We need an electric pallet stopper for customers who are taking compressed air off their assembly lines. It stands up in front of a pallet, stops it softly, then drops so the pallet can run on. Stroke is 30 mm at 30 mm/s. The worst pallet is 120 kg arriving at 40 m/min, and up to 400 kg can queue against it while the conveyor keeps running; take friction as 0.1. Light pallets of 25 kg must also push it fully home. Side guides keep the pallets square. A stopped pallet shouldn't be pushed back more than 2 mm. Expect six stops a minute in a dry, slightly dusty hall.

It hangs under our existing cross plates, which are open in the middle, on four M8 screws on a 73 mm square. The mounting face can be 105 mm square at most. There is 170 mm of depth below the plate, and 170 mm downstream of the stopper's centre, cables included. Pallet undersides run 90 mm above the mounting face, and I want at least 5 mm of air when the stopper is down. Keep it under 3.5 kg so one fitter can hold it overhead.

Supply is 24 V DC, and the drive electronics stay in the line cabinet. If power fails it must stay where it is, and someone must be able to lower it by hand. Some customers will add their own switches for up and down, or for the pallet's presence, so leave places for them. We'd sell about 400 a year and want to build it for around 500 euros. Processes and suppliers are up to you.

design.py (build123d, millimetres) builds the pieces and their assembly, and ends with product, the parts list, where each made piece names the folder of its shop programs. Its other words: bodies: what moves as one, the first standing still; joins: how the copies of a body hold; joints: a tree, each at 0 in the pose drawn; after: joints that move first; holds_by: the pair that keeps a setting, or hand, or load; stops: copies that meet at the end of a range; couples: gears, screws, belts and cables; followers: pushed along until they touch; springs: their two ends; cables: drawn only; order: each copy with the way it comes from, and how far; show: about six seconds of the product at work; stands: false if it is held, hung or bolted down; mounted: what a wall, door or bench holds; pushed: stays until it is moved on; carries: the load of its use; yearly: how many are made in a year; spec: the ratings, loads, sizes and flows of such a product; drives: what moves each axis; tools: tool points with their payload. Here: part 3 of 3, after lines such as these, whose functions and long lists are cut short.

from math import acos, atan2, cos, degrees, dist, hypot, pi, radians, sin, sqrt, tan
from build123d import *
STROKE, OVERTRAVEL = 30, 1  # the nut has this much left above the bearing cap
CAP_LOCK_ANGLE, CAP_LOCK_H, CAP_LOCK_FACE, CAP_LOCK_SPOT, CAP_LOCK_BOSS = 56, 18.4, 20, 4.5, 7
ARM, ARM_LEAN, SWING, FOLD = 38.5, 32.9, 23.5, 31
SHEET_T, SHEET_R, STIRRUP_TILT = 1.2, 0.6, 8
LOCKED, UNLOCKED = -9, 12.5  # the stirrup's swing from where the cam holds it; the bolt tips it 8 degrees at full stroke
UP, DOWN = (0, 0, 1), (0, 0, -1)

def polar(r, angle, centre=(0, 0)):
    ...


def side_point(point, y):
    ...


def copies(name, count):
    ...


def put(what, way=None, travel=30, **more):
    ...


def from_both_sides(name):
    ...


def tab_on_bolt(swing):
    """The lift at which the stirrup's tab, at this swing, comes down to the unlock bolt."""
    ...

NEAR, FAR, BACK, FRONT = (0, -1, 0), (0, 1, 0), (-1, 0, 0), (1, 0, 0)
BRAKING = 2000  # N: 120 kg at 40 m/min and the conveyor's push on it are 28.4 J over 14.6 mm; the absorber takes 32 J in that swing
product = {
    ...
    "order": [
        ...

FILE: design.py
        put("Holder set screw-1", BACK, 20),
        put("Guide rod-1", UP, 70),
        put(["Absorber-1", "Absorber stem-1", "Absorber plunger-1"], UP, 115),
        put("Absorber set screw-1", (*polar(1, CAP_LOCK_ANGLE), 0), 20),
        put("@lever", UP, 60),  # the holder's front edge winds the spring as the lever comes down
        put("Lever pin-1", NEAR, 50),
        *from_both_sides("Lever circlip"),
        put("Lock pin-1", DOWN, 22),
        put("Lock spring-1", NEAR, 10),
        put("Lock stirrup-1", side_point(polar(1, -STIRRUP_TILT), 0), 40),
        put("Long collar-1", NEAR, 10),
        put("Short collar-1", FAR, 10),
        *from_both_sides("Pivot washer"),
        put("Long pivot screw-1", NEAR, 20),
        put("Short pivot screw-1", FAR, 20),
        put("Unlock washer-1", UP, 15),
        put("Unlock bolt-1", UP, 19),
        put(["Motor plug-1", "Encoder plug-1"], FAR),  # they come on the motor's leads
    ],
    "show": [
        {"move": {"lever": -SWING, "near roller": -40, "far roller": -40}, "seconds": 1},
        {"move": {"lock": LOCKED}, "seconds": 0.3},  # the pin rises behind the cam's step
        {"move": {"lift": -STROKE, "near roller": 40, "far roller": 40}, "seconds": 1, "steady": True},  # the bolt tips the stirrup
        {"move": {"lever": 0}, "seconds": 0.7},  # the absorber returns the lever
        {"move": {"lift": tab_on_bolt(0), "lock": 0}, "seconds": 0.1, "steady": True},
        {"move": {"lift": 0}, "seconds": 0.9, "steady": True},
        {"move": {"lever": FOLD}, "seconds": 1},
        {"move": {"lever": 0}, "seconds": 1},
    ],
    "stands": False,  # it is bolted under the conveyor by its flange
    "mounted": ["Flange-1"],
    "spec": {"grams": 3000, "volts": 24, "mates": [["Flange-1", "holes 73"], ["Motor plate-1", "NEMA 17"]],
             "loads": [{"on": roller, "newtons": BRAKING / 2, "way": BACK} for roller in copies("Roller", 2)]},
}
